We sell motion parts online to people who retrofit lathes, routers and small machining centres. They need a servo motor for a feed axis or spindle, to run from a 220 V three-phase servo drive that they already own. It works in coolant splash, oil mist and fine chips at up to 40 °C, often with a belt pulling sideways on its shaft, and nobody cleans it. Parcels get dropped, and buyers return motors with damaged connectors or ones that run rough on first power-up. A bent connector should be cheap to replace.

It must bolt to the common 130 mm square servo mount: spigot 110 h7 by 5, and four M8 socket-head screws on a 145 mm circle, with a tool reaching them from behind. The shaft end is 22 h6, 67 mm long, with an 8 by 56 mm key. Existing cables fit MS3102-type receptacles, shell 22 with four pins for power and shell 20 with fifteen for feedback. The drive reads 2,500 lines, an index and commutation tracks.

| Need | Target or limit |
|---|---|
| Continuous duty | 10 N m at 2,500 rpm (2.6 kW), 10 A |
| Peak torque | 25 N m at 25 A |
| Top speed | 3,000 rpm |
| Shaft load, running | 490 N sideways at mid-key, 196 N endways |
| Bearing life at that load, 2,500 rpm | 15,000 h |
| Length behind mounting face | 255 mm |
| Height above shaft axis, with receptacles | 130 mm |
| Mass | 13 kg |
| Protection | IP65 body, IP54 at shaft |
| Winding to frame | 1,500 V test |
| Endways shock in carton | 40 g |
| Volume | 10,000 a year |
| Factory cost | US$150, to sell near US$330 |

**Design reasoning**

**What the bolt circle leaves**

The mount sets the girth. An M8 socket head is 13 mm across and sits 72.5 mm from the axis, so its inner edge is at 66. I let the body be a cross with a notch at each corner, its floor at 64.8 mm radius, which leaves 1.2 mm beside each head and a straight way for the tool. A stator 120 mm across then has 4.8 mm of wall around it at the thinnest, before drilling.

Oil mist rules out a fan, so the body has to shed the heat. Clamping two end castings onto a bare stator with tie rods would be cheaper, but every joint between sheets would be a leak path, and IP65 matters more. A die-cast barrel loses too: one degree of draft over 141 mm takes 2.5 mm of radius, half my wall. I extrude the housing in 6063-T6, with fins and solid lobes for the screws, then saw and bore it. The flange, rear shield, encoder cover and power box are A380 die castings, which 10,000 a year will pay for. These five pieces weigh about 2.4 kg; in iron they would gain about 4 kg and break the mass limit.

**Ten newton metres from ten amps**

I choose twelve slots and ten poles with one coil on each tooth. Coils that span a pole would cross each other at the ends, adding copper that makes no torque and lacing work that the price can't carry. Tooth coils are wound in place, 22 turns of two 0.95 mm wires, four in series per phase.

The stack is 84 mm long. I estimate 70 V between lines per 1,000 rpm, which gives √3 × 70 × 10 / 104.7 = 11.6 N m at 10 A with cold magnets. Phase resistance hot is about 0.34 Ω, so copper heat is 3 × 10² × 0.34 = 102 W. A 64 mm stack would save 20 mm, but needs 29 turns of thinner wire for the same torque and makes nearly 150 W in a smaller body. I keep 84.

The sheets are 0.5 mm M400-50A, 168 per stack; 0.35 mm would lose less but needs 240. The rotor sheet is 69.7 mm over its ridges and comes out of the stator's 77.5 mm bore in the same die, so it costs no extra strip. Thirty 4 mm neodymium arcs are glued on and wound with 0.4 mm of glass tape, leaving a 0.6 mm air gap. The arcs are 26° wide, the width at which I expect the cogging of their two edges to cancel.

Aramid paper 0.25 mm thick lines and closes the slots, and moulded PA6-GF30 insulators carry the wire over the tooth ends.

The stator is shrunk into the housing by 0.2 mm on 120. Aluminium outgrows steel by 11 × 10⁻⁶ × 80 × 120 = 0.11 mm at 100 °C, so 0.09 is left. With both tolerances at their loosest, 0.02 mm remains. That still presses at 70,000 × 0.02/120 × 4.8/60 = 0.9 MPa and holds more than 100 N m against the peak of 25. It also keeps the heat path closed without screws or glue. Near 117 °C the loosest pair lets go, though, and a motor buried in chips may reach that, so the sheets' ±0.055 mm must be tightened.

**Keeping the rotor where it belongs**

The 22 mm shaft end must pass through the front bearing, so the next bore up, 25 mm, gives a 6205. A 6204 sits behind, 155.5 mm away between centres. The 490 N acts 56.5 mm ahead of the front bearing, which therefore carries 490 × 212/155.5 = 668 N, or about 690 with the rotor's weight. The rear one carries 178 N, or about 190 when the belt pulls upward.

The housing grows more than the shaft, 0.14 mm over that span at 100 °C, so one bearing must slide. I let the rear one slide against a 110 N wave washer. Relying on that washer to hold the rotor endways fails in the carton: 3.5 kg at 40 g is 1,370 N. So the front bearing is locked both ways, its outer ring between a shoulder and a screwed retainer, its inner ring between a shoulder and a circlip.

At worst, with the shaft pointing down, end load, washer and the rotor's weight add to 340 N endways. The equivalent load is 0.56 × 668 + 1.8 × 340 = 986 N, and (14,000/986)³ million turns is about 19,000 h at 2,500 rpm.

The shaft is C45. Its highest nominal bending stress is 21 MPa, at the 22 mm step beside the bearing (490 N × 45 mm); tripled for the sharp corner it is 63, against a fatigue limit near 250. The key sits tight in its keyway, so it stays put in transit.

**Getting the wires out dry, and replaceable**

An extrusion can't grow a terminal box, and loose leads through a gland would get pulled in the post. A separate cast box goes on top, over a grommeted window. Its four-pin insert clicks into the receptacle from behind, and each 2.5 mm² lead has spare length curled in the box. A bent shell then means a new receptacle on four screws, with no rewinding; bent pins need a new insert crimped on. The feedback receptacle comes away with its lead, which unplugs at the encoder. The earth lead goes to a ring terminal on bare housing and has more slack than the shortest phase lead, so it isn't the first to be pulled.

The box's M3 holes are blind, to keep the seal. The rear pair leave about 0.8 mm of metal over the bore, which is as thin as I will go. The end registers and the cover have O-rings squeezed by a fifth; flat nitrile gaskets seal the box and both receptacles. A 22 × 35 × 7 lip seal closes the shaft exit, its open side outward against oil from a gearbox.

The encoder is a bought 48 mm optical unit on a 9 mm stub. A flat on the stub, in line with the rotor's keyway, sets its tracks roughly to the magnets. A bolted-down body would force shaft runout into the encoder's own bearings, so a thin spring plate holds it against turning only. Slots in the plate's feet allow 6° of trim each way, which is aimed at motors that run rough out of the box. Its lead makes a full spare turn, so the cover lifts off still wired.

The drive's overload limit counts current, so it won't notice a motor buried in chips, which could char its insulation and catch fire. I therefore glue a thermal switch to a rear coil end. It opens at 140 °C, give or take 5, at least 10 °C above the winding's estimated 125. The power and feedback receptacles have no pin to spare, so the switch gets a small M8 one with its own seal, screwed into the housing's side. A loop of slack lets that be drawn 20 mm out, to solder on another. All this adds cost and one more cable. The buyer wires it at 24 V in series with the stop button, in a circuit that stays off until someone restarts it, so heat opens the contactor and cooling doesn't close it.

**Putting it together**

Bond, line and wind the stator, glue on its thermal switch and varnish it; heat the housing to 180 °C and drop the stator in. Draw the switch's lead out through the side, solder its receptacle on and screw that in. Shrink the rotor core and its two balance rings onto the shaft, fit and band the magnets, magnetise, balance. Press the rotor into the flange and its bearing, fit the circlip, seal and key, and guide it into the stator, since the magnets pull sideways. Then come shield, power box, encoder and cover. The encoder is trimmed with the rotor locked by direct current. Later, four screws open the cover and four the box.

**Where it stands**

- Mount, shaft end, receptacles and encoder signals: met as drawn, with spigot 109.98 by 5, bolts on 145, shaft 22 by 67, key 8 by 56, 4 and 15 pins, 2,500 lines. The model still lacks the h7 and h6 limits, and the buyer must confirm pin layout and phase order.
- 10 N m at 2,500 rpm: to be tested in 40 °C air. I estimate 10.6 N m with hot magnets, before losses, and a winding at 120 to 125 °C.
- 25 N m peak: to be tested, and thin, at an estimated 26.5 before saturation and losses. If these, still to be calculated, take over 1.5, the stack must grow, with fewer turns.
- 3,000 rpm: to be tested. The windings generate 210 V there, so little torque is left from 220.
- Shaft load: met, at the 63 MPa above. Bearing life: not shown. Fatigue allows 19,000 h at the front bearing, the more heavily loaded, against 15,000; grease life when hot must be worked out.
- Length: met, 229 mm of 255. Height: met, 117.7 mm of 130, to the top of the power receptacle.
- Mass: 11.5 kg budgeted against 13; to be weighed.
- IP65 and IP54, the 1,500 V test, the 40 g shock and smooth running after it: to be tested. Packing to shield the receptacles has yet to be designed.
- Cost: not costed. It needs quotes against the US$150, and the spare connectors need their own. The shared lamination die, tooth coils, 0.5 mm sheet and extruded housing serve it.

The thermal switch is to be tested too, with the motor buried in chips and with its shaft held still, when a phase that the switch doesn't touch can be the hottest; each phase may then need a switch. It protects only a motor whose third cable is connected; without that, there is just the drive's overload limit, the fire risk stays open (buyers must be asked whether they can wire the switch), and the open receptacle needs a sealing cap to keep coolant out. The model has no such cap yet.

design.py (build123d, millimetres) builds the pieces and their assembly, and ends with product, the parts list, where each made piece names the folder of its shop programs. Its other words: bodies: what moves as one, the first standing still; joins: how the copies of a body hold; joints: a tree, each at 0 in the pose drawn; flexible: thin and springy; cables: drawn only; order: each copy with the way it comes from, and how far; show: about six seconds of the product at work; stands: false if it is held, hung or bolted down; mounted: what a wall, door or bench holds; in_place: wound, tied or threaded where it sits; yearly: how many are made in a year; spec: the ratings, loads, sizes and flows of such a product; drives: what moves each axis; tools: tool points with their payload; tolerances: datums, sizes and fits that matter, by piece. Part 1 of 2:

FILE: design.py
"""AC servo motor, 130 mm frame: 220 V, 2.6 kW, 10 N m at 2500 rpm, 12 slots, 10 poles, no brake.

The pieces have the motor's axis as Z, counted toward the rear, and Y up. Stations (*_AT) count from the mounting face.
"""
import functools
import math

from build123d import *


# Frame
SIZE = 130
HALF = SIZE / 2
ARM = 42.5  # half the width of each face; the notches between them clear the mounting bolts
BARREL_R = 64.8  # the floor of the notches and grooves
BAND = 16.5  # half the height of the plain band on each side
FIN_GROOVES = [(BAND, 20.5), (23, 26), (28.5, 33), (35.5, 40)]  # on the side of the thick fin the last is left out
SHALLOW_GROOVE = 2.5  # depth of the groove beside the thick fin
TOP_GROOVE, TOP_GROOVE_DEPTH = (29.5, 33.5), 2
EDGE_R, FIN_R = 1, 0.6
TIE_R, TIE_ANGLES = 68, (59, 149, 239, 329)  # the M5 screws of both end pieces
DOWEL_ANGLE, DOWEL_D, DOWEL_L, DOWEL_DEPTH, DOWEL_PLAY = 121, 6, 12, 7, 0.2
LOBE_ANGLES = (31, 121, 211, 301)  # the lobes that have no screw
LOBE_PIN_D, SHIELD_PIN_D, SIDE_PIN_D, NOTCH_PIN_D, CORNER_PIN_D = 4.8, 5.8, 5.4, 4, 4.5  # cored holes in and beside the lobes
SIDE_PIN, NOTCH_PIN, CORNER_PIN = (65.4, -7.5), (64.7, 6.2), (75.5, 6)  # their radius, and degrees toward the notch
DOWEL_HOLE_DEPTH = DOWEL_DEPTH + 0.5
COUNTERSINK_D = 6.72  # ISO 10642 M3
CLEAR = {3: 3.4, 4: 4.5, 5: 5.5}  # clearance holes, ISO 273
PITCH = {3: 0.5, 4: 0.7, 5: 0.8}
STOCK = 0.6  # on the castings' machined faces
PILOT_PLAY = 0.07  # off each register's diameter
LEAD_IN = 0.5
CORD, GLAND_WIDTH, GLAND_DEPTH, GLAND_LAND = 2, 2.8, 1.6, 2  # O-ring grooves, ISO 3601-2
RAMP_L, RAMP_ANGLE = 2, 20  # the lead-in of each O-ring's bore; its mouth is wider than the seated ring
REGISTER_D, REGISTER_L, REGISTER_WALL = 124, 8, 2.9  # of both end pieces in the housing
REAR_REGISTER_L = 7  # the shield's is shorter, so that its bore ends behind the power box's screws

# Front flange: spigot 110 h7 and bolt circle 145 of the 130 servo frame
PLATE_T, FLANGE_T, CORNER_D = 12, 17, 165
MOUNT_PCD, MOUNT_D, MOUNT_ANGLES = 145, 9, (45, 135, 225, 315)
SPIGOT_D, SPIGOT_H = 110, 5
RECESS_D, RECESS_AT = 102, 1
WEB_T = 4
HUB_D, HUB_AT, HUB_ROOT_R = 40, -4.5, 3
FACE_RIB_W, FACE_RIB_H = 4, 2
TIE_SINK_D, TIE_SINK_DEPTH = 10, 6
SEAL_OD, SEAL_W = 35, 7  # DIN 3760 A 22 x 35 x 7, its open side outward against a gearbox's oil
SEAL_AT = HUB_AT + SEAL_W
SEAL_STOP_D, SEAL_STOP_L = 33, 2  # it ends before the circlip has to open
FRONT_BEARING, FRONT_BEARING_AT = (25, 52, 15, 33.6), 10  # 6205: bore, outside, width, inner ring's outside
FRONT_HUB_D, FRONT_SHOULDER_D = 60, 45
RIB_T, RIB_ANGLES = 3, range(30, 360, 60)
DIP_W, DIP_AT, DIP_ARC = 4, 3, 20
RETAINER_AT = FRONT_BEARING_AT + FRONT_BEARING[2]
HUB_END = RETAINER_AT - 0.15  # the outer ring stands proud of its hub, so that the retainer clamps it
RETAINER_R, RETAINER_ANGLES, RETAINER_TAP = 32.5, (90, 210, 330), 10
RETAINER_T, RETAINER_ID, RETAINER_OD, RETAINER_EAR_R = 2, 46, 62, 5.5

# Housing
HOUSING_L = 141
REAR_AT = FLANGE_T + HOUSING_L
EXTRUDED_BORE = 118
TIE_TAP = 13
WINDOW_AT, WINDOW_D, WINDOW_SEAT_D, WINDOW_SEAT_DEPTH = 137, 16, 22, 3.3
EARTH_X, EARTH_AT = 17.5, 133
BOX_TAP, BOX_DRILL = 5.25, 6  # for a bottoming tap: the holes stay blind

# Rear shield
SHIELD_L = 30
SHIELD_DRAFT = 0.75  # its fins taper toward the rear
SHIELD_WALL, SHIELD_RIB_H, SHIELD_PIN_L = 4, 9, 27.5
COVER_AT = REAR_AT + SHIELD_L
REAR_BEARING, REAR_BEARING_AT = (20, 47, 14, 28.6), 166  # 6204
SLIDING_PLAY = 0.02  # of the rear bearing in its seat
WAVE_OD, WAVE_ID, WAVE_T, WAVE_GAP = 46.6, 39.2, 0.6, 2.2
WAVE_PRESS = 0.2  # drawn so far into each face that it presses; it is squeezed by 1.3
SHIELD_HUB_Z, SHIELD_SHOULDER_Z = REAR_BEARING_AT - REAR_AT - 1, REAR_BEARING_AT - REAR_AT + REAR_BEARING[2] + WAVE_GAP
REAR_HUB_D, REAR_SHOULDER_D, SHIELD_HOLE_D = 56, 37, 19
COVER_REGISTER_D, COVER_REGISTER_ID, COVER_REGISTER_L = 76, 69, 7
COVER_SCREW_R, COVER_SCREW_ANGLES, COVER_TAP = 47, (45, 135, 225, 315), 10.5
FOOT_R, FOOT_ANGLES, FOOT_TAP = 28.5, (0, 180), 6.5  # the spring plate's screws

# Encoder cover
COVER_L, COVER_D, COVER_END_T, COVER_LUG_R, COVER_LUG_T = 41, 83, 3, 5.5, 7
COVER_BORE_DEPTH = COVER_REGISTER_L + 0.5
PRY_W, PRY_OUT, PRY_GAP = 10, 5, 1.5  # an ear on each side stands off the shield, to lever the cover off its O-ring
TOWER_W, TOWER_TOP = 40, 64
TOWER_WALL, TOWER_POST_R, TOWER_WAY, TOWER_TAP = 3, 3.3, (30, 26, 9), 7.5

# Power box, with Z up and Y toward the rear
BOX_AT = 126.5
BOX_W, BOX_L, BOX_H, BOX_R = 52.4, 56, 35, 2.5
BOX_FLARE, BOX_FLARE_FROM, BOX_FLARE_TO = 2.8, 7, 21  # the front face stands out at its foot
BOX_WALL, BOX_LID, BOX_POST_R = 4, 3.5, 3.3
BOX_RIM, BOX_RECESS_R = 1, 3.5  # the rim round the gasket's recess bears on the housing and sets the squeeze
BOX_SCREWS, BOX_SINK_D, BOX_SINK_DEPTH = (43, 46), 6, 4.5
GASKET_T, GASKET_GAP, GASKET_HOLE, GASKET_WEB = 1, 0.8, 3.2, 3.1  # free and squeezed thickness
BOX_GASKET_T, BOX_GASKET_GAP = 2, 1.5  # the box's own is thicker, since it lies on the extruded face

# Receptacles, in the shell sizes of MS3102: shell 22 with a 1 3/8-18 UNEF barrel (power) and shell 20 with 1 1/4-18 UNEF (encoder)
POWER_BARREL, POWER_FLANGE, POWER_HOLES, POWER_CORNERS = (34.9, 22), 41.3, 31.75, 54.4
SIGNAL_BARREL, SIGNAL_FLANGE, SIGNAL_HOLES, SIGNAL_CORNERS = (31.75, 17), 38.1, 29.4, 50
BARREL_PITCH, BARREL_THREAD_L = 25.4 / 18, 15
SOCKET_FLANGE_T, SOCKET_BACK_L, SOCKET_WALL, SOCKET_DEPTH, CUP_L = 3.2, 5, 2.2, 14, 5
BACK_Z = -SOCKET_FLANGE_T - SOCKET_BACK_L
CUP_Z = BACK_Z - CUP_L
POWER_BACK_D, SIGNAL_BACK_D = 33, 22
POWER_PIN_D, POWER_PIN_R, POWER_PIN_ANGLES = 3.6, 7.5, (180, 90, 0, 270)  # earth, U, V, W
INSERT_D, INSERT_PLAY, INSERT_STOP, INSERT_KEY = 27, 0.1, 1, (2.4, 1)  # the plug at the power leads' end; key: width and height
LATCH_W, LATCH_T, LATCH_GAP, LATCH_ROOT, LATCH_OUT = 5, 1.2, 1, 4, 3  # its two latches, which stand out behind it to be pinched
BARB_H, BARB_L, BARB_Z, LATCH_ANGLES = 0.5, 2, -6, (45, 225)
PIN_COLLAR_H, PIN_COLLAR_L = 0.4, 2  # it holds each pin in its insert
SIGNAL_PIN_D, SIGNAL_PIN_RINGS = 1.6, ((3.8, 5), (8.5, 10))

# Shaft: end 22 h6, keyway to DIN 6885
SHAFT_D, SHAFT_OUT = 22, 67
KEY_W, KEY_H, KEY_L, KEYWAY_DEPTH = 8, 7, 56, 4
KEYWAY_W = KEY_W - 0.03  # P9, a tight seat
JOURNAL_AT, JOURNAL_OVER = 6, 0.01  # k5
CLIP_GROOVE_D, CLIP_GROOVE_W, CLIP_T = 23.9, 1.3, 1.2  # DIN 471 25 x 1.2
SHOULDER_D, COLLAR_D, COLLAR_AT = 31, 35, 28.5
CORE_SEAT_D, CORE_GRIP, NECK_D = 30, 0.05, 26
TAB_W, TAB_WAY_DEPTH = 6, 1.8  # the keyway for the rotor sheets
TAIL_D, STUB_D, STUB_AT, STUB_L, STUB_TAP = 16, 9, 190, 16, 12
FLAT_R, FLAT_L, FLAT_PLAY = 4, 11, 0.02  # the stub's flat, in line with the keyways, clocks the encoder's tracks to the magnets
RELIEF_W, RELIEF_DEPTH = 2, 0.3
CENTRE_D, STUB_CENTRE_D = 4, 5.5  # centre holes, 60 degrees

# Stator and rotor
SHEET_T, SHEETS, CORE_AT = 0.5, 168, 37
CORE_L = SHEETS * SHEET_T
CORE_END = CORE_AT + CORE_L
STATOR_D, STATOR_BORE = 120, 77.5
STATOR_GRIP = 0.2  # a shrink fit: the aluminium housing still grips by 0.09 at 100 C
STATOR_LIMIT, ROTOR_LIMIT = 0.055, 0.033  # plus or minus, on the stator sheet's outside and the rotor sheet's bore
SLOTS, TOOTH_W, SHOE_R, YOKE_R, SLOT_MOUTH, SLOT_CORNER = 12, 11, 41, 52.5, 3, 1
SLOT_ANGLE = 360 / SLOTS
PEG_R, PEG_D, PEG_L, PEG_HOLE_D = 55.5, 2.3, 2, 2.5
NOTCH_W, NOTCH_R = 4, 58.5  # the notch by which the fixtures stack the sheets and clock the stator in the housing
PAPER_T, LINER_PLAY, LINER_CUFF, LINER_LIP = 0.25, 0.05, 2.5, 3.7  # slot liners and wedges of aramid paper
LINED = LINER_PLAY + PAPER_T  # how far the liner stands into the slot
LINER_L = CORE_L + 2 * LINER_CUFF
SADDLE_H, CHEEK_T, INNER_CHEEK, OUTER_CHEEK = 5.5, 1.6, (17, 11), (26, 13)  # width and height
WEDGE_EDGE, WEDGE_END, WEDGE_PLAY, FOLD_R = 1.5, 53, 0.25, 0.3  # its edge from the tooth, the radius of its crest, its play under the coil, and its folds
PHASE_GAP = 2.4  # the winding needle's way between the two coils of a slot
POLES, ROTOR_D, MAGNET_T, MAGNETS_IN_ROW = 10, 67.5, 4, 3
MAGNET_ARC = 26  # at this width the cogging of a magnet's two edges cancels, to under 1% of the rated torque
MAGNET_PITCH, MAGNET_PLAY = CORE_L / MAGNETS_IN_ROW, 0.3  # the play takes up the scatter of the magnets and of the stack's height
MAGNET_L = MAGNET_PITCH - MAGNET_PLAY
PIP_W, PIP_H = 5.7, 1  # the ridges between the magnets
ROTOR_HOLE_R, ROTOR_HOLE_D, ROTOR_HOLE_ANGLES = 22.5, 8, range(54, 360, 72)
BAND_T = 0.4  # leaves an air gap of 0.6
RING_D, RING_T, RING_GRIP = 72, 4, 0.09  # balance rings, shrunk on
RING_BORE = CORE_SEAT_D + CORE_GRIP - RING_GRIP
RING_AT = CORE_AT - RING_T
SPLICE_D, SPLICE_L, SPLICE_ANGLE = 6, 14, 300
SWITCH, SWITCH_R, SWITCH_OFF, SWITCH_LEAD_D = (6.5, 12, 3.3), 47.3, 0.8, 2  # the thermal switch lies on the first coil's rear end, beside the wires
SWITCH_PORT_AT, SWITCH_PORT_D, SWITCH_SEAT_D, SWITCH_SEAT_DEPTH = 144, 10, 14, 0.5  # for its receptacle, in the housing's side

# Encoder
ENCODER_D, ENCODER_AT, ENCODER_L = 48, 195, 25
ENCODER_HUB_D, ENCODER_HUB_L = 14, 22
PAD_R, PAD_AT, PAD_D, PAD_H, PAD_TAP, PAD_ANGLES = 22, 204, 7, 1, 6, (90, 270)  # the pads on its sides that the spring plate is screwed to
OUTLET_ANGLE, OUTLET_R, OUTLET_AT, OUTLET = 225, 29.5, 202.5, (12, 8, 14)  # the socket for its lead
PLUG, PLUG_OUT, PLUG_KEY = (5.4, 8, 11.4), 3, (0.6, 3)  # the lead's keyed plug, and how far it stands out
LOOP_AT = 212.5  # where the lead's spare turn passes behind the socket
SPRING_T, SPRING_BEND_R, SPRING_OD, SPRING_ID, SPRING_FLOAT = 0.3, 1.2, 38, 27, 1  # float: between its ring and the encoder
SPRING_ARM_W, SPRING_LEG_X, SPRING_FOOT, SPRING_SLOT = 10, 21, (24, 32.5, 16), 6  # foot: from, to, width
SPRING_FOOT_R = 2
SPRING_AT = ENCODER_AT - SPRING_FLOAT - SPRING_T
SPRING_DROP, SPRING_RISE = SPRING_AT - COVER_AT, PAD_AT - SPRING_AT

# Wiring
LEAD_D, LINK_D, SIGNAL_D = 2.7, 2.4, 5  # 2.5 mm2 ETFE wire; sleeved winding wire; screened encoder cable
BEND = 3.1  # bend radius, in diameters
LEAD_LANE, TAIL_LANE = 48.5, 51.2  # the radii at which they lie on the rear coil ends
SHORT_LINK, LONG_LINK = (46, 46, 1), (43, 46.2, 4.2)  # from radius, to radius, rise over the coil ends
END_TURN = 3  # degrees by which a coil's two ends lie beside its middle
LEAD_SPREAD = 3  # of the three phase leads round the middle of the grommet
SPARE_R, LEAD_LEVELS = 19, (13.5, 10.5, 7.5)  # the leads' spare turn in the power box, and the heights of U, V and W in it
LUG_W, LUG_T, LUG_REACH, LUG_TUBE, LUG_BORE, LUG_BARREL = 8, 1.6, 14, 4.2, 2.6, 7  # the earth terminal
WASHER_T = 0.5
EARTH_LEVEL = WASHER_T + LUG_TUBE / 2

# Labels, on the far band
LABEL_T, NAMEPLATE, NAMEPLATE_AT = 0.2, (52, 32), 97
WARNING_SIDE, WARNING_AT, WARNING_Y = 21, 28, -3.5


def polar(r, angle):
    return r * math.cos(math.radians(angle)), r * math.sin(math.radians(angle))


def lean(depth, draft):
    return depth * math.tan(math.radians(draft))


def around(r, angles):
    return [polar(r, a) for a in angles]


RAMP_H = lean(RAMP_L, RAMP_ANGLE)
ROTOR_HOLES = around(ROTOR_HOLE_R, ROTOR_HOLE_ANGLES)
POWER_PINS = around(POWER_PIN_R, POWER_PIN_ANGLES)
SIGNAL_PINS = [polar(r, 90 + 360 * k / count) for r, count in SIGNAL_PIN_RINGS for k in range(count)]


def square(across, along=None):
    return [(i * across / 2, j * (along or across) / 2) for i, j in ((1, 1), (-1, 1), (-1, -1), (1, -1))]


def outline(corners, plane=Plane.XZ):
    """A sketch through the corners; a third number rounds that corner. On XZ they are (radius, station)."""
    with BuildSketch(plane) as sketch:
        Polygon(*[c[:2] for c in corners], align=None)
        for x, y, r in (c for c in corners if len(c) == 3):
            fillet(sketch.vertices().sort_by_distance((x, y, 0))[0], r)
    return sketch.sketch


def tap_drill_depth(size, thread):
    return thread + 2.5 * PITCH[size]


def blind_hole(d, depth, thread=None):
    """A drilled hole from z = 0 down, with the drill's point; thread: (size, length) at its mouth."""
    mouth = [(thread[0] / 2, 0), (thread[0] / 2, -thread[1]), (d / 2, -thread[1])] if thread else [(d / 2, 0)]
    with BuildPart() as hole:
        revolve(outline([(0, 0), *mouth, (d / 2, -depth), (0, -depth - lean(d / 2, 20))]), Axis.Z)
    return hole.part


def core_pin(d, depth):
    """A drafted pin of a die, from z = 0 down."""
    with BuildPart() as pin:
        revolve(outline([(0, 0), (d / 2, 0), (d / 2 - lean(depth, 1.2), -depth, 0.8), (0, -depth)]), Axis.Z)
    return pin.part


def tapped_hole(size, thread):
    return blind_hole(size - PITCH[size], tap_drill_depth(size, thread), (size, thread))


def rib(angle, inner, outer, width, foot, top):
    """A drafted radial rib between two radii, with a rounded crest and roots; it stands on the face at foot."""
    way, across = math.copysign(1, top - foot), Plane.YZ.rotated((0, 0, angle)).offset(inner)
    w, root = width / 2, foot - way * 0.05
    side = [(w + 1.5, foot - way), (w + 1.5, root), (w + 0.3, root, 0.7), (w - 0.25, top, 1)]
    with BuildPart() as bar:
        extrude(outline(side + [(-c[0], *c[1:]) for c in side[::-1]], across), amount=outer - inner, dir=across.z_dir)
    return bar.part


def register(d, length, foot, way, out):
    """The corners of what is turned away round a register with its O-ring groove; it rises from foot toward way."""
    r, root, tip = (d - PILOT_PLAY) / 2, d / 2 - GLAND_DEPTH, foot + way * length
    near, far = foot + way * GLAND_LAND, foot + way * (GLAND_LAND + GLAND_WIDTH)
    return [(out, foot), (r, foot), (r, near), (root, near), (root, far), (r, far), (r, tip - way * LEAD_IN), (r - LEAD_IN, tip), (r - 4.6, tip), (r - 4.6, tip + way), (out, tip + way)]


@functools.cache
def frame_section(finned=True, inset=0.0):
    """The body's outline: a cross over a round barrel. It repeats by a half turn."""
    wider = 2 * inset
    with BuildSketch(mode=Mode.PRIVATE) as grooves:
        with PolarLocations(0, 2):
            for low, high in FIN_GROOVES + [(-b, -a) for a, b in FIN_GROOVES[:2]]:
                with Locations((HALF, (low + high) / 2)):
                    Rectangle(HALF, high - low + wider)
            with Locations((HALF, -sum(FIN_GROOVES[2]) / 2)):
                Rectangle(2 * SHALLOW_GROOVE + wider, FIN_GROOVES[2][1] - FIN_GROOVES[2][0] + wider)
        with Locations(*square(sum(TOP_GROOVE), SIZE)):
            Rectangle(TOP_GROOVE[1] - TOP_GROOVE[0] + wider, 2 * TOP_GROOVE_DEPTH + wider)
    with BuildSketch() as section:
        Rectangle(SIZE - wider, 2 * ARM - wider)
        Rectangle(2 * ARM - wider, SIZE - wider)
        if finned:
            add(grooves.sketch, mode=Mode.SUBTRACT)
        Circle(BARREL_R - inset)
        fillet(section.vertices(), FIN_R if finned else EDGE_R)
    return section.sketch


# ---------------------------------------------------------------- castings and housing

def beside(angle, r, turn):
    """A place in the lobe at that angle, turned toward its notch."""
    return polar(r, angle + (turn if angle % 90 < 45 else -turn))


def flange_pins():
    """They hollow the flange's corners from behind; those by the screws stop short of the counterbores."""
    back, deep, short = FLANGE_T + STOCK, RECESS_AT + WEB_T - 1, TIE_SINK_DEPTH + 0.5
    pins = [(polar(TIE_R, a), back, LOBE_PIN_D, deep if a in LOBE_ANGLES else short) for a in TIE_ANGLES + LOBE_ANGLES]
    pins += [(beside(a, *SIDE_PIN), back, SIDE_PIN_D, deep) for a in TIE_ANGLES + LOBE_ANGLES]
    pins += [(beside(a, *NOTCH_PIN), back, NOTCH_PIN_D, short - 1) for a in TIE_ANGLES + LOBE_ANGLES]
    pins += [(beside(a, *CORNER_PIN), PLATE_T, CORNER_PIN_D, deep) for a in TIE_ANGLES + LOBE_ANGLES]
    return [Pos(x, y, top) * core_pin(d, top - end) for (x, y), top, d, end in pins]


def shield_pins():
    """They hollow the shield's lobes from the housing's side; the finned lobes need none."""
    pins = [(place, SHIELD_PIN_D) for place in around(TIE_R, TIE_ANGLES + LOBE_ANGLES[1::2])]
    pins += [(beside(a, *SIDE_PIN), SIDE_PIN_D) for a in TIE_ANGLES[::2] + LOBE_ANGLES[1::2]]
    return [Location((x, y, -STOCK), (180, 0, 0)) * core_pin(d, SHIELD_PIN_L) for (x, y), d in pins]


@functools.cache
def flange_casting():
    """The die parts at the back of the plate."""
    floor, back, hub_end = RECESS_AT, RECESS_AT + WEB_T, HUB_END + STOCK
    nose, tail, rim = -SPIGOT_H - STOCK, FLANGE_T + REGISTER_L + STOCK, REGISTER_D / 2 + STOCK
    seat, shoulder, room = FRONT_BEARING[1] / 2 - STOCK, FRONT_BEARING_AT + STOCK, REGISTER_D / 2 - REGISTER_WALL
    with BuildPart() as casting:
        with BuildSketch(Plane.XY.offset(PLATE_T)) as plate:
            Rectangle(SIZE, SIZE)
            Circle(CORNER_D / 2, mode=Mode.INTERSECT)
            fillet(plate.vertices(), EDGE_R)
        extrude(amount=-PLATE_T - STOCK, taper=1.2)
        extrude(Plane.XY.offset(PLATE_T) * frame_section(False), amount=FLANGE_T - PLATE_T + STOCK, taper=2)
        Cylinder(rim - 2, SIZE, mode=Mode.SUBTRACT)
        # the dish: spigot, recess, seal hub, bearing hub and register
        revolve(outline([
            (SEAL_OD / 2 - 0.4, HUB_AT), (HUB_D / 2, HUB_AT, 0.8), (HUB_D / 2 + 1, floor, HUB_ROOT_R), (RECESS_D / 2 - 0.4, floor, 2), (RECESS_D / 2, nose),
            (SPIGOT_D / 2 + 0.4, nose), (SPIGOT_D / 2 + 0.8, -STOCK, 0.6), (rim + 0.2, -STOCK), (rim + 0.2, FLANGE_T + STOCK), (rim - 0.2, tail),
            (room + 0.05, tail), (room - 0.5, back, 2), (FRONT_HUB_D / 2 + 0.5, back, 2), (FRONT_HUB_D / 2 - 0.3, hub_end),
            (seat + 0.2, hub_end), (seat - 0.3, shoulder, 0.8), (FRONT_SHOULDER_D / 2, shoulder), (FRONT_SHOULDER_D / 2 - 0.3, SEAL_AT + SEAL_STOP_L, 1),
            (SEAL_STOP_D / 2 - 0.4, SEAL_AT + SEAL_STOP_L), (SEAL_STOP_D / 2 - 0.7, SEAL_AT - STOCK), (SEAL_OD / 2 - 0.8, SEAL_AT - STOCK)]), Axis.Z)
        add([rib(a, HUB_D / 2 - 1, RECESS_D / 2 + 1, FACE_RIB_W, floor, floor - FACE_RIB_H) for a in MOUNT_ANGLES])  # in the recess
        for angle in MOUNT_ANGLES:  # the web is thinned inside each corner
            dip = [(room - DIP_W - 1, back + 3), (room - DIP_W - 0.6, DIP_AT, 1), (room - 0.5, DIP_AT, 0.8), (room - 0.41, back + 3)]
            revolve(outline(dip, Plane.XZ.rotated((0, 0, angle - DIP_ARC / 2))), Axis.Z, DIP_ARC, mode=Mode.SUBTRACT)
        add([rib(a, FRONT_HUB_D / 2 - 1, rim - 3, RIB_T, back, FLANGE_T) for a in RIB_ANGLES])  # behind the web
        with Locations(Pos(0, 0, back - 1)), Locations(*around(RETAINER_R, RETAINER_ANGLES)):  # bosses for the retainer
            Cone(4.6, 4, hub_end - back + 1, align=(Align.CENTER, Align.CENTER, Align.MIN))
        with Locations(Pos(0, 0, -STOCK)):  # cored holes
            with Locations(*around(MOUNT_PCD / 2, MOUNT_ANGLES)):
                Cone(MOUNT_D / 2 - 0.15, MOUNT_D / 2 - 0.55, PLATE_T + STOCK, align=(Align.CENTER, Align.CENTER, Align.MIN), mode=Mode.SUBTRACT)
            with Locations(*around(TIE_R, TIE_ANGLES)):
                Cone(TIE_SINK_D / 2 - 0.3, TIE_SINK_D / 2 - 0.7, TIE_SINK_DEPTH, align=(Align.CENTER, Align.CENTER, Align.MIN), mode=Mode.SUBTRACT)
        add(flange_pins(), mode=Mode.SUBTRACT)
    return casting.part


def make_front_flange():
    seat, spigot, stop = FRONT_BEARING[1] / 2, (SPIGOT_D - 0.02) / 2, SEAL_AT
    with BuildPart() as flange:
        add(flange_casting())
        # mounting face and spigot
        revolve(outline([(SIZE, 0), (spigot, 0), (spigot, LEAD_IN - SPIGOT_H), (spigot - LEAD_IN, -SPIGOT_H), (HUB_D, -SPIGOT_H), (HUB_D, -SPIGOT_H - 1), (SIZE, -SPIGOT_H - 1)]), Axis.Z, mode=Mode.SUBTRACT)
        # register for the housing
        revolve(outline(register(REGISTER_D, REGISTER_L, FLANGE_T, 1, SIZE)), Axis.Z, mode=Mode.SUBTRACT)
        # seal bore, bearing seat and the retainer's face
        revolve(outline([
            (0, HUB_AT), (SEAL_OD / 2 + 0.3, HUB_AT), (SEAL_OD / 2, HUB_AT + 0.8), (SEAL_OD / 2, stop), (SEAL_STOP_D / 2, stop), (SEAL_STOP_D / 2, FRONT_BEARING_AT),
            (seat, FRONT_BEARING_AT), (seat, HUB_END - LEAD_IN), (seat + LEAD_IN, HUB_END), (RETAINER_R + 6, HUB_END), (RETAINER_R + 6, HUB_END + 1), (0, HUB_END + 1)]), Axis.Z, mode=Mode.SUBTRACT)
        with Locations(*around(MOUNT_PCD / 2, MOUNT_ANGLES)):
            Hole(MOUNT_D / 2, FLANGE_T)
        with Locations(Plane.XY.rotated((180, 0, 0))), Locations(*around(TIE_R, [-a for a in TIE_ANGLES])):
            CounterBoreHole(CLEAR[5] / 2, TIE_SINK_D / 2, TIE_SINK_DEPTH, FLANGE_T)
        with Locations((*polar(TIE_R, DOWEL_ANGLE), FLANGE_T)):
            add(blind_hole(DOWEL_D + DOWEL_PLAY, DOWEL_DEPTH), mode=Mode.SUBTRACT)
        with Locations(*[(x, y, HUB_END) for x, y in around(RETAINER_R, RETAINER_ANGLES)]):
            add(tapped_hole(4, RETAINER_TAP), mode=Mode.SUBTRACT)
    return flange.part


@functools.cache
def housing_section():
    """The extrusion: one void, and solid lobes for the screws."""
    with BuildSketch() as section:
        add(frame_section())
        Circle(EXTRUDED_BORE / 2, mode=Mode.SUBTRACT)
    return section.sketch


def housing_bore():
    """(radius, z) of the bore from the rear: register, a cone that leads into the stator's seat, shoulder, and the front register."""
    r, seat, land, depth, shoulder = REGISTER_D / 2, STATOR_D / 2, EXTRUDED_BORE / 2, REGISTER_L + 0.5, CORE_AT - FLANGE_T
    cone = HOUSING_L - REAR_REGISTER_L + 0.2  # it clears the chamfer on the shield's register
    return [(r + RAMP_H, HOUSING_L), (r, HOUSING_L - RAMP_L), (r, cone), (seat, cone - (r - seat)),
            (seat, shoulder), (land, shoulder), (land, depth), (r, depth), (r, RAMP_L), (r + RAMP_H, 0)]


def make_housing():
    top = Plane((0, HALF, -FLANGE_T), x_dir=(-1, 0, 0), z_dir=(0, 1, 0))  # its y is the station
    with BuildPart() as housing:
        extrude(housing_section(), amount=HOUSING_L)
        revolve(outline([(0, HOUSING_L), *housing_bore(), (0, 0)]), Axis.Z, mode=Mode.SUBTRACT)
        for z, turn in ((0, 180), (HOUSING_L, 0)):
            with Locations(*[Location((x, y, z), (turn, 0, 0)) for x, y in around(TIE_R, TIE_ANGLES)]):
                add(tapped_hole(5, TIE_TAP), mode=Mode.SUBTRACT)
            with Locations(Location((*polar(TIE_R, DOWEL_ANGLE), z), (turn, 0, 0))):
                add(blind_hole(DOWEL_D, DOWEL_HOLE_DEPTH), mode=Mode.SUBTRACT)
        with Locations(top):  # under the power box
            with Locations((0, WINDOW_AT)):
                CounterBoreHole(WINDOW_D / 2, WINDOW_SEAT_D / 2, WINDOW_SEAT_DEPTH, 10)
            with Locations((-EARTH_X, EARTH_AT)):
                Hole(4 / 2, 10)
            with Locations(*[(x, BOX_AT + y) for x, y in square(*BOX_SCREWS)]):
                add(blind_hole(3 - PITCH[3], BOX_DRILL, (3, BOX_TAP)), mode=Mode.SUBTRACT)
        with Locations(Location((HALF, 0, SWITCH_PORT_AT - FLANGE_T), (0, 90, 0))):  # tapped M10 x 0.75 for the thermal switch's receptacle
            CounterBoreHole(SWITCH_PORT_D / 2, SWITCH_SEAT_D / 2, SWITCH_SEAT_DEPTH, 10)
    return housing.part


@functools.cache
def shield_casting():
    """The die parts at the face that meets the housing."""
    back, floor, rim = SHIELD_L + STOCK, SHIELD_L - SHIELD_WALL, REGISTER_D / 2 + STOCK
    nose, tail, ring = -REAR_REGISTER_L - STOCK, SHIELD_L + COVER_REGISTER_L + STOCK, COVER_REGISTER_D / 2 + STOCK
    room, hub_end, seat, shoulder = REGISTER_D / 2 - REGISTER_WALL, SHIELD_HUB_Z, REAR_BEARING[1] / 2 - STOCK, SHIELD_SHOULDER_Z - STOCK
    with BuildPart() as casting:
        loft([Pos(0, 0, -STOCK) * frame_section(), Pos(0, 0, back) * frame_section(True, lean(back + STOCK, SHIELD_DRAFT))], ruled=True)
        Cylinder(rim - 2, SIZE, mode=Mode.SUBTRACT)
        # the dish: register, wall, bearing hub and the cover's register
        revolve(outline([
            (room + 0.05, nose), (rim - 0.2, nose), (rim + 0.2, -STOCK), (rim + 0.2, back), (ring + 0.2, back, 0.6), (ring - 0.2, tail),
            (COVER_REGISTER_ID / 2 + 0.2, tail), (COVER_REGISTER_ID / 2 - 0.2, SHIELD_L, 1), (SHIELD_HOLE_D / 2, SHIELD_L), (SHIELD_HOLE_D / 2 + 0.4, floor),
            (REAR_SHOULDER_D / 2 - 0.3, floor, 1), (REAR_SHOULDER_D / 2, shoulder), (seat - 0.3, shoulder, 0.8), (seat + 0.3, hub_end),
            (REAR_HUB_D / 2, hub_end, 1), (REAR_HUB_D / 2 + 0.8, floor, 2), (room - 0.6, floor, 1.2)]), Axis.Z)
        add([rib(a, REAR_HUB_D / 2 - 1, rim - 3, RIB_T, floor, floor - SHIELD_RIB_H) for a in COVER_SCREW_ANGLES])
        with Locations(Pos(0, 0, floor + 1)):  # bosses round the blind holes
            with Locations(*around(COVER_SCREW_R, COVER_SCREW_ANGLES)):
                Cone(4, 4.6, 12, align=(Align.CENTER, Align.CENTER, Align.MAX))
            with Locations(*around(FOOT_R, FOOT_ANGLES)):
                Cone(3.4, 3.9, 8, align=(Align.CENTER, Align.CENTER, Align.MAX))
        add(shield_pins(), mode=Mode.SUBTRACT)
    return casting.part


def make_rear_shield():
    seat, hub_end, shoulder = (REAR_BEARING[1] + SLIDING_PLAY) / 2, SHIELD_HUB_Z, SHIELD_SHOULDER_Z
    with BuildPart() as shield:
        add(shield_casting())
        revolve(outline(register(REGISTER_D, REAR_REGISTER_L, 0, -1, SIZE)), Axis.Z, mode=Mode.SUBTRACT)
        revolve(outline(register(COVER_REGISTER_D, COVER_REGISTER_L, SHIELD_L, 1, SIZE)), Axis.Z, mode=Mode.SUBTRACT)
        revolve(outline([(0, hub_end), (seat + LEAD_IN, hub_end), (seat, hub_end + LEAD_IN), (seat, shoulder), (0, shoulder)]), Axis.Z, mode=Mode.SUBTRACT)  # bearing seat
        with Locations(Location((*polar(TIE_R, DOWEL_ANGLE), 0), (180, 0, 0))):
            add(blind_hole(DOWEL_D + DOWEL_PLAY, DOWEL_DEPTH), mode=Mode.SUBTRACT)
        with Locations(Pos(0, 0, SHIELD_L)):
            with Locations(*around(TIE_R, TIE_ANGLES)):
                Hole(CLEAR[5] / 2, SHIELD_L)
            with Locations(*around(COVER_SCREW_R, COVER_SCREW_ANGLES)):
                add(tapped_hole(4, COVER_TAP), mode=Mode.SUBTRACT)
            with Locations(*around(FOOT_R, FOOT_ANGLES)):
                add(tapped_hole(3, FOOT_TAP), mode=Mode.SUBTRACT)
    return shield.part


TOWER = Plane((0, TOWER_TOP, COVER_L / 2), x_dir=(-1, 0, 0), z_dir=(0, 1, 0))


def cover_room():
    """What the die's core leaves hollow in the cover."""
    r, depth = COVER_REGISTER_D / 2 - 0.4, COVER_L - COVER_END_T
    with BuildPart() as room:
        revolve(outline([(0, -STOCK), (r, -STOCK), (r - lean(depth, 1.5), depth, 2), (0, depth)]), Axis.Z)
    return room.part


def posted_window(across, along, posts, post_r, corner):
    """A rectangle that leaves a round post in each corner."""
    with BuildSketch() as window:
        Rectangle(across, along)
        with Locations(*square(*posts)):
            Circle(post_r, mode=Mode.SUBTRACT)
        fillet(window.vertices(), corner)
    return window.sketch


def tower_room():
    """What the die's slide leaves hollow: a pocket down to the drum, and the cable's way through it."""
    side, deep = TOWER_W - 2 * TOWER_WALL, TOWER_TOP - COVER_REGISTER_D / 2 + 6
    with BuildPart() as room:
        extrude(TOWER.offset(STOCK) * posted_window(side, side, [SIGNAL_HOLES], TOWER_POST_R, 2), amount=-deep, taper=1.7)
        Cylinder(COVER_D / 2 - 0.3, SIZE, mode=Mode.SUBTRACT)
        with BuildSketch(TOWER.offset(STOCK)):
            RectangleRounded(*TOWER_WAY)
        extrude(amount=-deep, taper=1.7)
    return room.part


@functools.cache
def cover_casting():
    """The die parts at the rim."""
    rim = Plane.XY.offset(-STOCK)
    with BuildPart() as casting:
        revolve(outline([(0, -STOCK), (COVER_D / 2, -STOCK), (COVER_D / 2 - lean(COVER_L, 1), COVER_L, 4), (0, COVER_L)]), Axis.Z)
        with BuildSketch(rim):
            with PolarLocations(COVER_SCREW_R - 4, len(COVER_SCREW_ANGLES), COVER_SCREW_ANGLES[0]):
                SlotCenterToCenter(8, 2 * COVER_LUG_R)
            with PolarLocations(COVER_D / 2, 2):  # ears
                RectangleRounded(2 * PRY_OUT, PRY_W, 2)
        extrude(amount=COVER_LUG_T + STOCK, taper=2)
        w, foot = TOWER_W / 2 + 0.4, COVER_D / 2 - 14
        tower = outline([(-w, -STOCK), (w, -STOCK), (w - lean(COVER_L, 1), COVER_L, 3), (lean(COVER_L, 1) - w, COVER_L, 3)], Plane.XZ.offset(-foot))
        extrude(tower, amount=TOWER_TOP + STOCK - foot, dir=(0, 1, 0))
        add(cover_room(), mode=Mode.SUBTRACT)
        add(tower_room(), mode=Mode.SUBTRACT)
    return casting.part


def make_encoder_cover():
    r, depth = COVER_REGISTER_D / 2, COVER_BORE_DEPTH
    with BuildPart() as cover:
        add(cover_casting())
        revolve(outline([(0, -1), (SIZE, -1), (SIZE, 0), (r + RAMP_H, 0), (r, RAMP_L), (r, depth), (0, depth)]), Axis.Z, mode=Mode.SUBTRACT)  # rim and register
        with PolarLocations(COVER_D / 2, 2):  # under the ears
            Box(2 * PRY_OUT, 2 * PRY_W, PRY_GAP, align=(Align.MIN, Align.CENTER, Align.MIN), mode=Mode.SUBTRACT)
        with Locations(*around(COVER_SCREW_R, COVER_SCREW_ANGLES)):
            Hole(CLEAR[4] / 2, COVER_LUG_T)
        with Locations(TOWER):
            Box(SIZE, SIZE, 1, align=(Align.CENTER, Align.CENTER, Align.MIN), mode=Mode.SUBTRACT)  # the gasket's face
            with Locations(*square(SIGNAL_HOLES)):
                add(tapped_hole(3, TOWER_TAP), mode=Mode.SUBTRACT)
    return cover.part


def box_section(z, flare, inset=0.0, corner=BOX_R):
    """The power box's outline at height z."""
    inset += lean(z, 1)
    with BuildSketch(Plane.XY.offset(z)) as section:
        with Locations((0, -flare / 2)):
            RectangleRounded(BOX_W - 2 * inset, BOX_L + flare - 2 * inset, corner)
    return section.sketch


def box_room():
    """What the die's core leaves hollow in the power box: a post stays in each corner."""
    depth = BOX_H - BOX_LID
    with BuildPart() as room:
        extrude(Pos(0, 0, -STOCK) * posted_window(BOX_W - 2 * BOX_WALL, BOX_L - 2 * BOX_WALL, BOX_SCREWS, BOX_POST_R, 2), amount=depth + STOCK, taper=1.5)
        fillet(room.edges().group_by(Axis.Z)[-1], 0.6)
    return room.part


@functools.cache
def box_casting():
    """The die parts at the foot."""
    with BuildPart() as casting:
        loft([box_section(-STOCK, BOX_FLARE), box_section(BOX_FLARE_FROM, BOX_FLARE), box_section(BOX_FLARE_TO, 0), box_section(BOX_H, 0)], ruled=True)
        fillet(casting.edges().group_by(Axis.Z)[-1], 1)
        add(box_room(), mode=Mode.SUBTRACT)
        with Locations((0, 0, BOX_H - BOX_LID)):  # cored for the receptacle's barrel
            Cone(POWER_BARREL[0] / 2 + 0.2, POWER_BARREL[0] / 2 + 0.5, BOX_LID, align=(Align.CENTER, Align.CENTER, Align.MIN), mode=Mode.SUBTRACT)
    return casting.part


def make_power_box():
    with BuildPart() as box:
        add(box_casting())
        Box(SIZE, SIZE, 1, align=(Align.CENTER, Align.CENTER, Align.MAX), mode=Mode.SUBTRACT)  # the foot
        extrude(box_section(0, BOX_FLARE, BOX_RIM, BOX_RECESS_R), amount=BOX_GASKET_GAP, mode=Mode.SUBTRACT)  # the gasket's recess
        with Locations(Pos(0, 0, BOX_H)):
            with Locations(*square(*BOX_SCREWS)):
                CounterBoreHole(CLEAR[3] / 2, BOX_SINK_D / 2, BOX_SINK_DEPTH, BOX_H)
            with Locations(*square(POWER_HOLES)):
                CounterSinkHole(CLEAR[3] / 2, COUNTERSINK_D / 2, BOX_LID, 90)
    return box.part


# ---------------------------------------------------------------- rotor

def shaft_steps():
    """The shaft's steps from the tip: (diameter, from, to)."""
    stations = [-SHAFT_OUT, JOURNAL_AT, RETAINER_AT, COLLAR_AT, RING_AT, CORE_END + RING_T + 1, REAR_BEARING_AT, REAR_BEARING_AT + REAR_BEARING[2] + 0.5, STUB_AT, STUB_AT + STUB_L]
    diameters = [SHAFT_D, FRONT_BEARING[0] + JOURNAL_OVER, SHOULDER_D, COLLAR_D, CORE_SEAT_D + CORE_GRIP, NECK_D, REAR_BEARING[0] + JOURNAL_OVER, TAIL_D, STUB_D - 0.02]
    return list(zip(diameters, stations, stations[1:]))


def shaft_grooves():
    """The circlip's groove and the reliefs at the ground shoulders: (diameter, from, to)."""
    steps = shaft_steps()
    reliefs = [(steps[1], -1), (steps[4], 1), (steps[6], 1), (steps[8], 1)]
    return [(CLIP_GROOVE_D, FRONT_BEARING_AT - CLIP_GROOVE_W, FRONT_BEARING_AT)] + [
        (round(d - 2 * RELIEF_DEPTH, 1), *((a, a + RELIEF_W) if way > 0 else (b - RELIEF_W, b))) for (d, a, b), way in reliefs]


def make_shaft():
    steps, corners = shaft_steps(), []
    for k, (d, a, b) in enumerate(steps):  # each step is chamfered on the side away from the collar
        r = d / 2
        corners += [(r - LEAD_IN, a), (r, a + LEAD_IN)] if k < 4 else [(r, a)]
        corners += [(r, b - LEAD_IN), (r - LEAD_IN, b)] if k > 3 else [(r, b)]
    with BuildPart() as shaft:
        revolve(outline([(0, -SHAFT_OUT), *corners, (0, STUB_AT + STUB_L)]), Axis.Z)
        for d, a, b in shaft_grooves():
            revolve(outline([(d / 2, a), (COLLAR_D, a), (COLLAR_D, b), (d / 2, b)]), Axis.Z, mode=Mode.SUBTRACT)
        with Locations((0, 0, -SHAFT_OUT)):
            Cone(CENTRE_D / 2, 0, lean(CENTRE_D / 2, 60), align=(Align.CENTER, Align.CENTER, Align.MIN), mode=Mode.SUBTRACT)
        with Locations((0, 0, STUB_AT + STUB_L)):
            add(tapped_hole(4, STUB_TAP), mode=Mode.SUBTRACT)
            Cone(0, STUB_CENTRE_D / 2, lean(STUB_CENTRE_D / 2, 60), align=(Align.CENTER, Align.CENTER, Align.MAX), mode=Mode.SUBTRACT)
        with BuildSketch(Plane.XZ.offset(KEYWAY_DEPTH - SHAFT_D / 2)):  # keyway, open at the tip
            with Locations((0, -SHAFT_OUT)):
                SlotOverall(2 * KEY_L, KEYWAY_W, rotation=90)
        extrude(amount=-KEY_H, mode=Mode.SUBTRACT)
        with BuildSketch(Plane.XZ.offset(TAB_WAY_DEPTH - CORE_SEAT_D / 2)):  # keyway for the sheets' tabs
            with Locations((0, CORE_END)):
                SlotCenterToCenter(2 * CORE_L, TAB_W, rotation=90)
        extrude(amount=-TAB_W, mode=Mode.SUBTRACT)
        with Locations((0, FLAT_R - FLAT_PLAY, STUB_AT + STUB_L)):  # flat for the encoder's hub
            Box(STUB_D, STUB_D, FLAT_L, align=(Align.CENTER, Align.MIN, Align.MAX), mode=Mode.SUBTRACT)
    return shaft.part


@functools.cache
def rotor_sheet():
    with BuildSketch() as sheet:
        Circle(ROTOR_D / 2)
        with PolarLocations(ROTOR_D / 2, POLES, 180 / POLES):
            RectangleRounded(2 * PIP_H, PIP_W, 0.4)
        Circle(CORE_SEAT_D / 2, mode=Mode.SUBTRACT)
        with Locations((0, CORE_SEAT_D / 2 + 0.2)):
            RectangleRounded(TAB_W - 0.06, 2 * TAB_WAY_DEPTH, 0.4)
        with Locations(*ROTOR_HOLES):
            Circle(ROTOR_HOLE_D / 2, mode=Mode.SUBTRACT)
    return sheet.sketch


def make_rotor_lamination():
    with BuildPart() as lamination:
        extrude(rotor_sheet(), amount=SHEET_T)
    return lamination.part


def make_balance_ring():
    r, out = RING_BORE / 2, RING_D / 2
    with BuildPart() as ring:
        revolve(outline([(r + LEAD_IN, 0), (out - LEAD_IN, 0), (out, LEAD_IN), (out, RING_T - LEAD_IN), (out - LEAD_IN, RING_T), (r + LEAD_IN, RING_T), (r, RING_T - LEAD_IN), (r, LEAD_IN)]), Axis.Z)
    return ring.part


def make_magnet():
    r = ROTOR_D / 2
    with BuildPart() as magnet:
        revolve(outline([(r, 0), (r + MAGNET_T, 0), (r + MAGNET_T, MAGNET_L), (r, MAGNET_L)], Plane.XZ.rotated((0, 0, -MAGNET_ARC / 2))), Axis.Z, MAGNET_ARC)
    return magnet.part


def make_retaining_band():
    with BuildPart() as band:
        with BuildSketch():
            Circle(ROTOR_D / 2 + MAGNET_T + BAND_T)
            Circle(ROTOR_D / 2 + MAGNET_T, mode=Mode.SUBTRACT)
        extrude(amount=CORE_L)
    return band.part


# ---------------------------------------------------------------- stator

def slot_corners(inset=0.0, lip=None):
    """Half a slot beside the tooth on X, from the shoe's tip round to the middle of the floor."""
    side, floor, r = TOOTH_W / 2 + inset, YOKE_R - inset, SLOT_CORNER - inset
    tip = TOOTH_W / 2 + lip if lip else lean(SHOE_R, SLOT_ANGLE / 2) - SLOT_MOUTH / 2 / math.cos(math.radians(SLOT_ANGLE / 2))
    return [(SHOE_R + inset, tip), (SHOE_R + inset, side, r), (floor, side, r), (floor, lean(floor, SLOT_ANGLE / 2), 2 * SLOT_CORNER - inset)]


def both_halves(corners):
    """Half a slot turned to lie about X, and its mirror image."""
    half = [(*Vector(c[:2]).rotate(Axis.Z, -SLOT_ANGLE / 2), *c[2:]) for c in corners]
    half = [(c[0], c[1], *c[3:]) for c in half]
    return half + [(c[0], -c[1], *c[2:]) for c in half[-2::-1]]


@functools.cache
def stator_slot():
    mouth = STATOR_BORE / 2 - 2
    return outline([(mouth, -SLOT_MOUTH / 2), *both_halves(slot_corners()), (mouth, SLOT_MOUTH / 2)], Plane.XY)


@functools.cache
def stator_notch():
    w, out = NOTCH_W / 2, STATOR_D / 2 + 0.6
    return outline([(-w, NOTCH_R, 0.3), (w, NOTCH_R, 0.3), (w, out, 0.3), (-w, out, 0.3)], Plane.XY)


@functools.cache
def stator_sheet():
    with BuildSketch() as sheet:
        Circle((STATOR_D + STATOR_GRIP) / 2)
        Circle(STATOR_BORE / 2, mode=Mode.SUBTRACT)
        with PolarLocations(0, SLOTS, SLOT_ANGLE / 2):
            add(stator_slot(), mode=Mode.SUBTRACT)
        with PolarLocations(PEG_R, SLOTS):
            Circle(PEG_HOLE_D / 2, mode=Mode.SUBTRACT)
        add(stator_notch(), mode=Mode.SUBTRACT)
    return sheet.sketch


def make_stator_lamination():
    with BuildPart() as lamination:
        extrude(stator_sheet(), amount=SHEET_T)
    return lamination.part


def liner_fold():
    """The middle of the liner's paper, from lip to lip."""
    corners = both_halves(slot_corners(LINED - PAPER_T / 2, LINER_LIP))
    with BuildLine() as fold:
        FilletPolyline([c[:2] for c in corners], radius=[c[2] for c in corners[1:-1]])
    return fold.wire()


def wedge_fold():
    """The middle of the wedge's paper: its feet lie on the liner's lips and shut the slot, its doubled web parts the two coils."""
    r, foot, half = FOLD_R + PAPER_T / 2, SHOE_R + LINED + PAPER_T / 2, SLOT_ANGLE / 2
    toe, knee = (Vector(foot, y).rotate(Axis.Z, -half) for y in (TOOTH_W / 2 + WEDGE_EDGE, lean(foot, half) - r / math.cos(math.radians(half))))
    with BuildLine() as fold:
        FilletPolyline(toe, knee, (WEDGE_END - r, -r), radius=r)
        mirror(about=Plane.XZ)
        ThreePointArc((WEDGE_END - r, -r), (WEDGE_END, 0), (WEDGE_END - r, r))
    return fold.wire()


def make_slot_liner():
    with BuildPart() as liner:
        with BuildSketch():
            trace(liner_fold().edges(), PAPER_T)
        extrude(amount=LINER_L, dir=(0, 0, 1))
    return liner.part


def make_slot_wedge():
    with BuildPart() as wedge:
        with BuildSketch():
            trace(wedge_fold().edges(), PAPER_T)
        extrude(amount=LINER_L, dir=(0, 0, 1))
    return wedge.part


def saddle_pocket():
    with BuildPart() as pocket:
        with BuildSketch():
            with Locations(((SHOE_R + YOKE_R) / 2, 0)):
                RectangleRounded(YOKE_R - SHOE_R - 0.4, TOOTH_W - 2 * CHEEK_T - 0.4, 1.5)
        extrude(amount=SADDLE_H - CHEEK_T, taper=2)
        fillet(pocket.edges().group_by(Axis.Z)[-1], 1.1)
    return pocket.part


def make_tooth_insulator():
    """Stands on the end of the tooth on X: a saddle between two cheeks, and a peg for the yoke."""
    w = TOOTH_W / 2 - 0.05
    with BuildPart() as insulator:
        for (width, height), x in ((INNER_CHEEK, SHOE_R - CHEEK_T / 2), (OUTER_CHEEK, YOKE_R + CHEEK_T / 2)):
            with BuildSketch():
                with Locations((x, 0)):
                    RectangleRounded(CHEEK_T, width, 0.5)
            extrude(amount=height, taper=0.7)
        saddle = outline([(-w, 0), (w, 0), (w - lean(SADDLE_H, 1), SADDLE_H, 2.7), (lean(SADDLE_H, 1) - w, SADDLE_H, 2.7)], Plane.YZ.offset(SHOE_R - CHEEK_T / 2))
        extrude(saddle, amount=YOKE_R - SHOE_R + CHEEK_T, dir=(1, 0, 0))
        roots = insulator.edges(Select.NEW).filter_by(lambda e: SHOE_R - 0.2 < e.center().X < YOKE_R + 0.2 and e.center().Z > 0.1)
        fillet(roots, 0.4)
        with Locations((PEG_R, 0)):  # the ear that carries the peg
            Cone(2.8, 2.7, CHEEK_T, align=(Align.CENTER, Align.CENTER, Align.MIN))
        with Locations((PEG_R, 0, 0)):
            Cone(PEG_D / 2 - 0.1, PEG_D / 2, PEG_L, align=(Align.CENTER, Align.CENTER, Align.MAX))
        add(saddle_pocket(), mode=Mode.SUBTRACT)
    return insulator.part


def coil_build(x):
    """How thick the winding lies beside its tooth, at x from the axis."""
    return lean(x, SLOT_ANGLE / 2) - PHASE_GAP / 2 - TOOTH_W / 2 - LINED


def make_coil():
    w, length, r = TOOTH_W + 2 * LINED + 0.02, CORE_L + 2 * SADDLE_H, 2.8
    with BuildPart() as coil:
        for x in (SHOE_R + LINED + PAPER_T + WEDGE_PLAY, YOKE_R - SLOT_CORNER):
            with BuildSketch(Plane.YZ.offset(x)):
                RectangleRounded(w + 2 * coil_build(x), length + 2 * coil_build(x), r + coil_build(x))
        loft(ruled=True)
        with BuildSketch(Plane.YZ):
            RectangleRounded(w, length, r)
        extrude(amount=STATOR_D, mode=Mode.SUBTRACT)
    return coil.part


def make_star_splice():
    with BuildPart() as splice:
        Cylinder(SPLICE_D / 2, SPLICE_L, rotation=(90, 0, 0))
        chamfer(splice.edges().filter_by(GeomType.CIRCLE), 0.6)
    return splice.part

# ---------------------------------------------------------------- stamped and die-cut pieces

@functools.cache
def retainer_blank():
    with BuildSketch() as blank:
        Circle(RETAINER_OD / 2)
        with Locations(*around(RETAINER_R, RETAINER_ANGLES)):
            Circle(RETAINER_EAR_R)
        fillet(blank.vertices().filter_by(lambda v: abs(v.Y) > 1 and abs(v.X) > 1 and abs(math.hypot(v.X, v.Y) - RETAINER_OD / 2) < 0.01), 4)
    return blank.sketch


def make_bearing_retainer():
    with BuildPart() as retainer:
        extrude(retainer_blank(), amount=RETAINER_T)
        Hole(RETAINER_ID / 2)
        with Locations(*around(RETAINER_R, RETAINER_ANGLES)):
            Hole(CLEAR[4] / 2)
    return retainer.part


def spring_ring(leg_reach, tab_reach):
    """The spring plate's flat middle, with its arms along X and Y."""
    with BuildSketch() as ring:
        Circle(SPRING_OD / 2)
        Rectangle(2 * leg_reach, SPRING_ARM_W)
        Rectangle(SPRING_ARM_W, 2 * tab_reach)
        fillet(ring.vertices().filter_by(lambda v: abs(math.hypot(v.X, v.Y) - SPRING_OD / 2) < 0.01), 1)
        Circle(SPRING_ID / 2, mode=Mode.SUBTRACT)
    return ring.sketch


def make_spring_plate():
    """Two legs to the shield give along X, two tabs to the encoder along Y, and the ring along the axis; against turning all stand edge-on."""
    r, t, x, y, low = SPRING_BEND_R, SPRING_T, SPRING_LEG_X, PAD_R, -SPRING_DROP
    heel, toe, width = SPRING_FOOT
    with BuildPart() as plate:
        extrude(spring_ring(x - r - 0.2, y - r - 0.2), amount=t)
        leg = outline([(x - r - 0.2, 0), (x, 0, r), (x, low, r + t), (heel, low), (heel, low + t), (x + t, low + t, r), (x + t, t, r + t), (x - r - 0.2, t)])
        extrude(leg, amount=SPRING_ARM_W / 2, both=True)
        with BuildSketch(Plane.XY.offset(low)):
            with Locations(((heel + toe) / 2, 0)):
                RectangleRounded(toe - heel, width, SPRING_FOOT_R)
            with Locations((FOOT_R, 0)):
                SlotCenterToCenter(SPRING_SLOT, CLEAR[3], rotation=90, mode=Mode.SUBTRACT)
        extrude(amount=t)
        tab = outline([(y - r - 0.2, 0), (y + t, 0, r + t), (y + t, SPRING_RISE), (y, SPRING_RISE), (y, t, r), (y - r - 0.2, t)], Plane.YZ)
        extrude(tab, amount=SPRING_ARM_W / 2, both=True)
        with Locations(Location((0, y + t / 2, SPRING_RISE), (90, 0, 0))):
            Cylinder(SPRING_ARM_W / 2, t)
            Hole(CLEAR[3] / 2, t)
        add(plate.part.rotate(Axis.Z, 180))
    return plate.part


def socket_flange(side, corners):
    """A receptacle's square flange with its clipped corners."""
    with BuildSketch() as flange:
        Rectangle(side, side)
        Circle(corners / 2, mode=Mode.INTERSECT)
        fillet(flange.vertices(), 1)
    return flange.sketch


def gasket(blank, window, screws, thickness=GASKET_T):
    with BuildPart() as sheet:
        extrude(blank, amount=thickness)
        extrude(window, amount=thickness, mode=Mode.SUBTRACT)
        with Locations(*square(*screws)):
            Hole(GASKET_HOLE / 2)
    return sheet.part


def make_box_gasket():
    window = posted_window(BOX_W - 2 * BOX_WALL, BOX_L - 2 * BOX_WALL, BOX_SCREWS, GASKET_HOLE / 2 + GASKET_WEB, 1)
    return gasket(box_section(0, BOX_FLARE, BOX_RIM + 0.08, BOX_RECESS_R), window, BOX_SCREWS, BOX_GASKET_T)


def make_power_gasket():
    return gasket(socket_flange(POWER_FLANGE, POWER_CORNERS), Circle(POWER_BARREL[0] / 2 + 0.05), [POWER_HOLES])


def make_signal_gasket():
    window = posted_window(TOWER_W - 2 * TOWER_WALL - 2, TOWER_W - 2 * TOWER_WALL - 2, [SIGNAL_HOLES], GASKET_HOLE / 2 + GASKET_WEB, 1)
    return gasket(socket_flange(SIGNAL_FLANGE + 1, SIGNAL_CORNERS + 1.2), window, [SIGNAL_HOLES])


def make_nameplate():
    with BuildPart() as label:
        with BuildSketch():
            RectangleRounded(*NAMEPLATE, 1)
        extrude(amount=LABEL_T)
    return label.part


def make_warning_label():
    with BuildPart() as label:
        with BuildSketch() as triangle:
            RegularPolygon(WARNING_SIDE / math.sqrt(3), 3, rotation=90)
            fillet(triangle.vertices(), 1.5)
        extrude(amount=LABEL_T)
    return label.part


# ---------------------------------------------------------------- bought parts

def make_key():
    with BuildPart() as key:  # form C: one end round
        with BuildSketch():
            SlotOverall(2 * KEY_L, KEY_W, rotation=90)
            Rectangle(2 * KEY_W, KEY_L, align=(Align.CENTER, Align.MIN), mode=Mode.INTERSECT)
        extrude(amount=KEY_H)
        chamfer(key.edges().group_by(Axis.Z)[0] + key.edges().group_by(Axis.Z)[-1], 0.3)
        with Locations((0, KEY_L / 2)):  # jacking hole
            Hole(3 / 2)
    return key.part


def ball_track(bore, outside, width, land):
    """The radius on which a bearing's balls run, and their own."""
    return (bore + outside) / 4, (bore + outside) / 4 - land / 2 + 1


def make_inner_ring(bore, outside, width, land):
    track, ball = ball_track(bore, outside, width, land)
    with BuildPart() as ring:
        revolve(outline([(bore / 2, 0), (land / 2, 0), (land / 2, width), (bore / 2, width)]), Axis.Z)
        with Locations((0, 0, width / 2)):
            Torus(track, ball + 0.02, mode=Mode.SUBTRACT)
    return ring.part


def make_outer_ring(bore, outside, width, land):
    r, out = land / 2 + 0.2, outside / 2
    with BuildPart() as ring:  # with its seals, and the balls as one ring
        revolve(outline([(r, 0), (out - 0.3, 0), (out, 0.3), (out, width - 0.3), (out - 0.3, width), (r, width)]), Axis.Z)
        with Locations((0, 0, width / 2)):
            Torus(*ball_track(bore, outside, width, land))
    return ring.part


def make_shaft_seal():
    r, h, w = SHAFT_D / 2, (SEAL_OD - SHAFT_D) / 2, SEAL_W
    case = [(0.93, 0), (1, 0.1), (1, 0.9), (0.93, 1), (0.76, 1), (0.72, 0.95), (0.72, 0.28)]
    lip = [(0.3, 0.28), (0.25, 0.42), (0.3, 0.56), (0.3, 0.76), (0.36, 0.8), (0.36, 0.88), (0.3, 0.95), (0.23, 0.95), (0, 0.72), (0.205, 0.28), (0.22, 0)]
    with BuildPart() as seal:
        revolve(outline([(r + a * h, b * w) for a, b in case] + [(r + a * w, b * w) for a, b in lip]), Axis.Z)
        with Locations((0, 0, 0.66 * w)):
            Torus(r + 0.34 * w, 0.07 * w)  # garter spring
    return seal.part


def make_o_ring(register_d):
    with BuildPart() as ring:
        Torus(register_d / 2 - GLAND_DEPTH + CORD / 2, CORD / 2)
    return ring.part


def make_wave_washer():
    wave, turns = (WAVE_GAP - WAVE_T) / 2 + WAVE_PRESS, range(0, 360, 10)
    rims = [Edge.make_spline([(*polar(d / 2, a), wave + polar(wave, 3 * a)[0]) for a in turns], periodic=True) for d in (WAVE_ID, WAVE_OD)]
    with BuildPart() as washer:
        extrude(Face.make_surface_from_curves(*rims), amount=WAVE_T, dir=(0, 0, 1))
    return washer.part


def make_circlip():
    inner, lug, back, eye, wide, gap = CLIP_GROOVE_D / 2, 4.4, 3, 2, 4, 4.2
    across = gap / 2 + wide / 2
    with BuildPart() as ring:
        with BuildSketch() as flat:
            with Locations((0, 0.2 * back)):
                Circle(inner + 0.8 * back)
            with Locations((-across, -0.6 * inner), (across, -0.6 * inner)):
                Rectangle(wide, inner + lug, align=(Align.CENTER, Align.MAX))
            Circle(inner + lug, mode=Mode.INTERSECT)
            Circle(inner, mode=Mode.SUBTRACT)
            Rectangle(gap, inner + 2 * lug, align=(Align.CENTER, Align.MAX), mode=Mode.SUBTRACT)
            fillet(flat.vertices(), 0.15 * back)
            down = math.sqrt((inner + lug - eye) ** 2 - across**2)
            with Locations((-across, -down), (across, -down)):
                Circle(eye / 2, mode=Mode.SUBTRACT)
        extrude(amount=CLIP_T)
    return ring.part
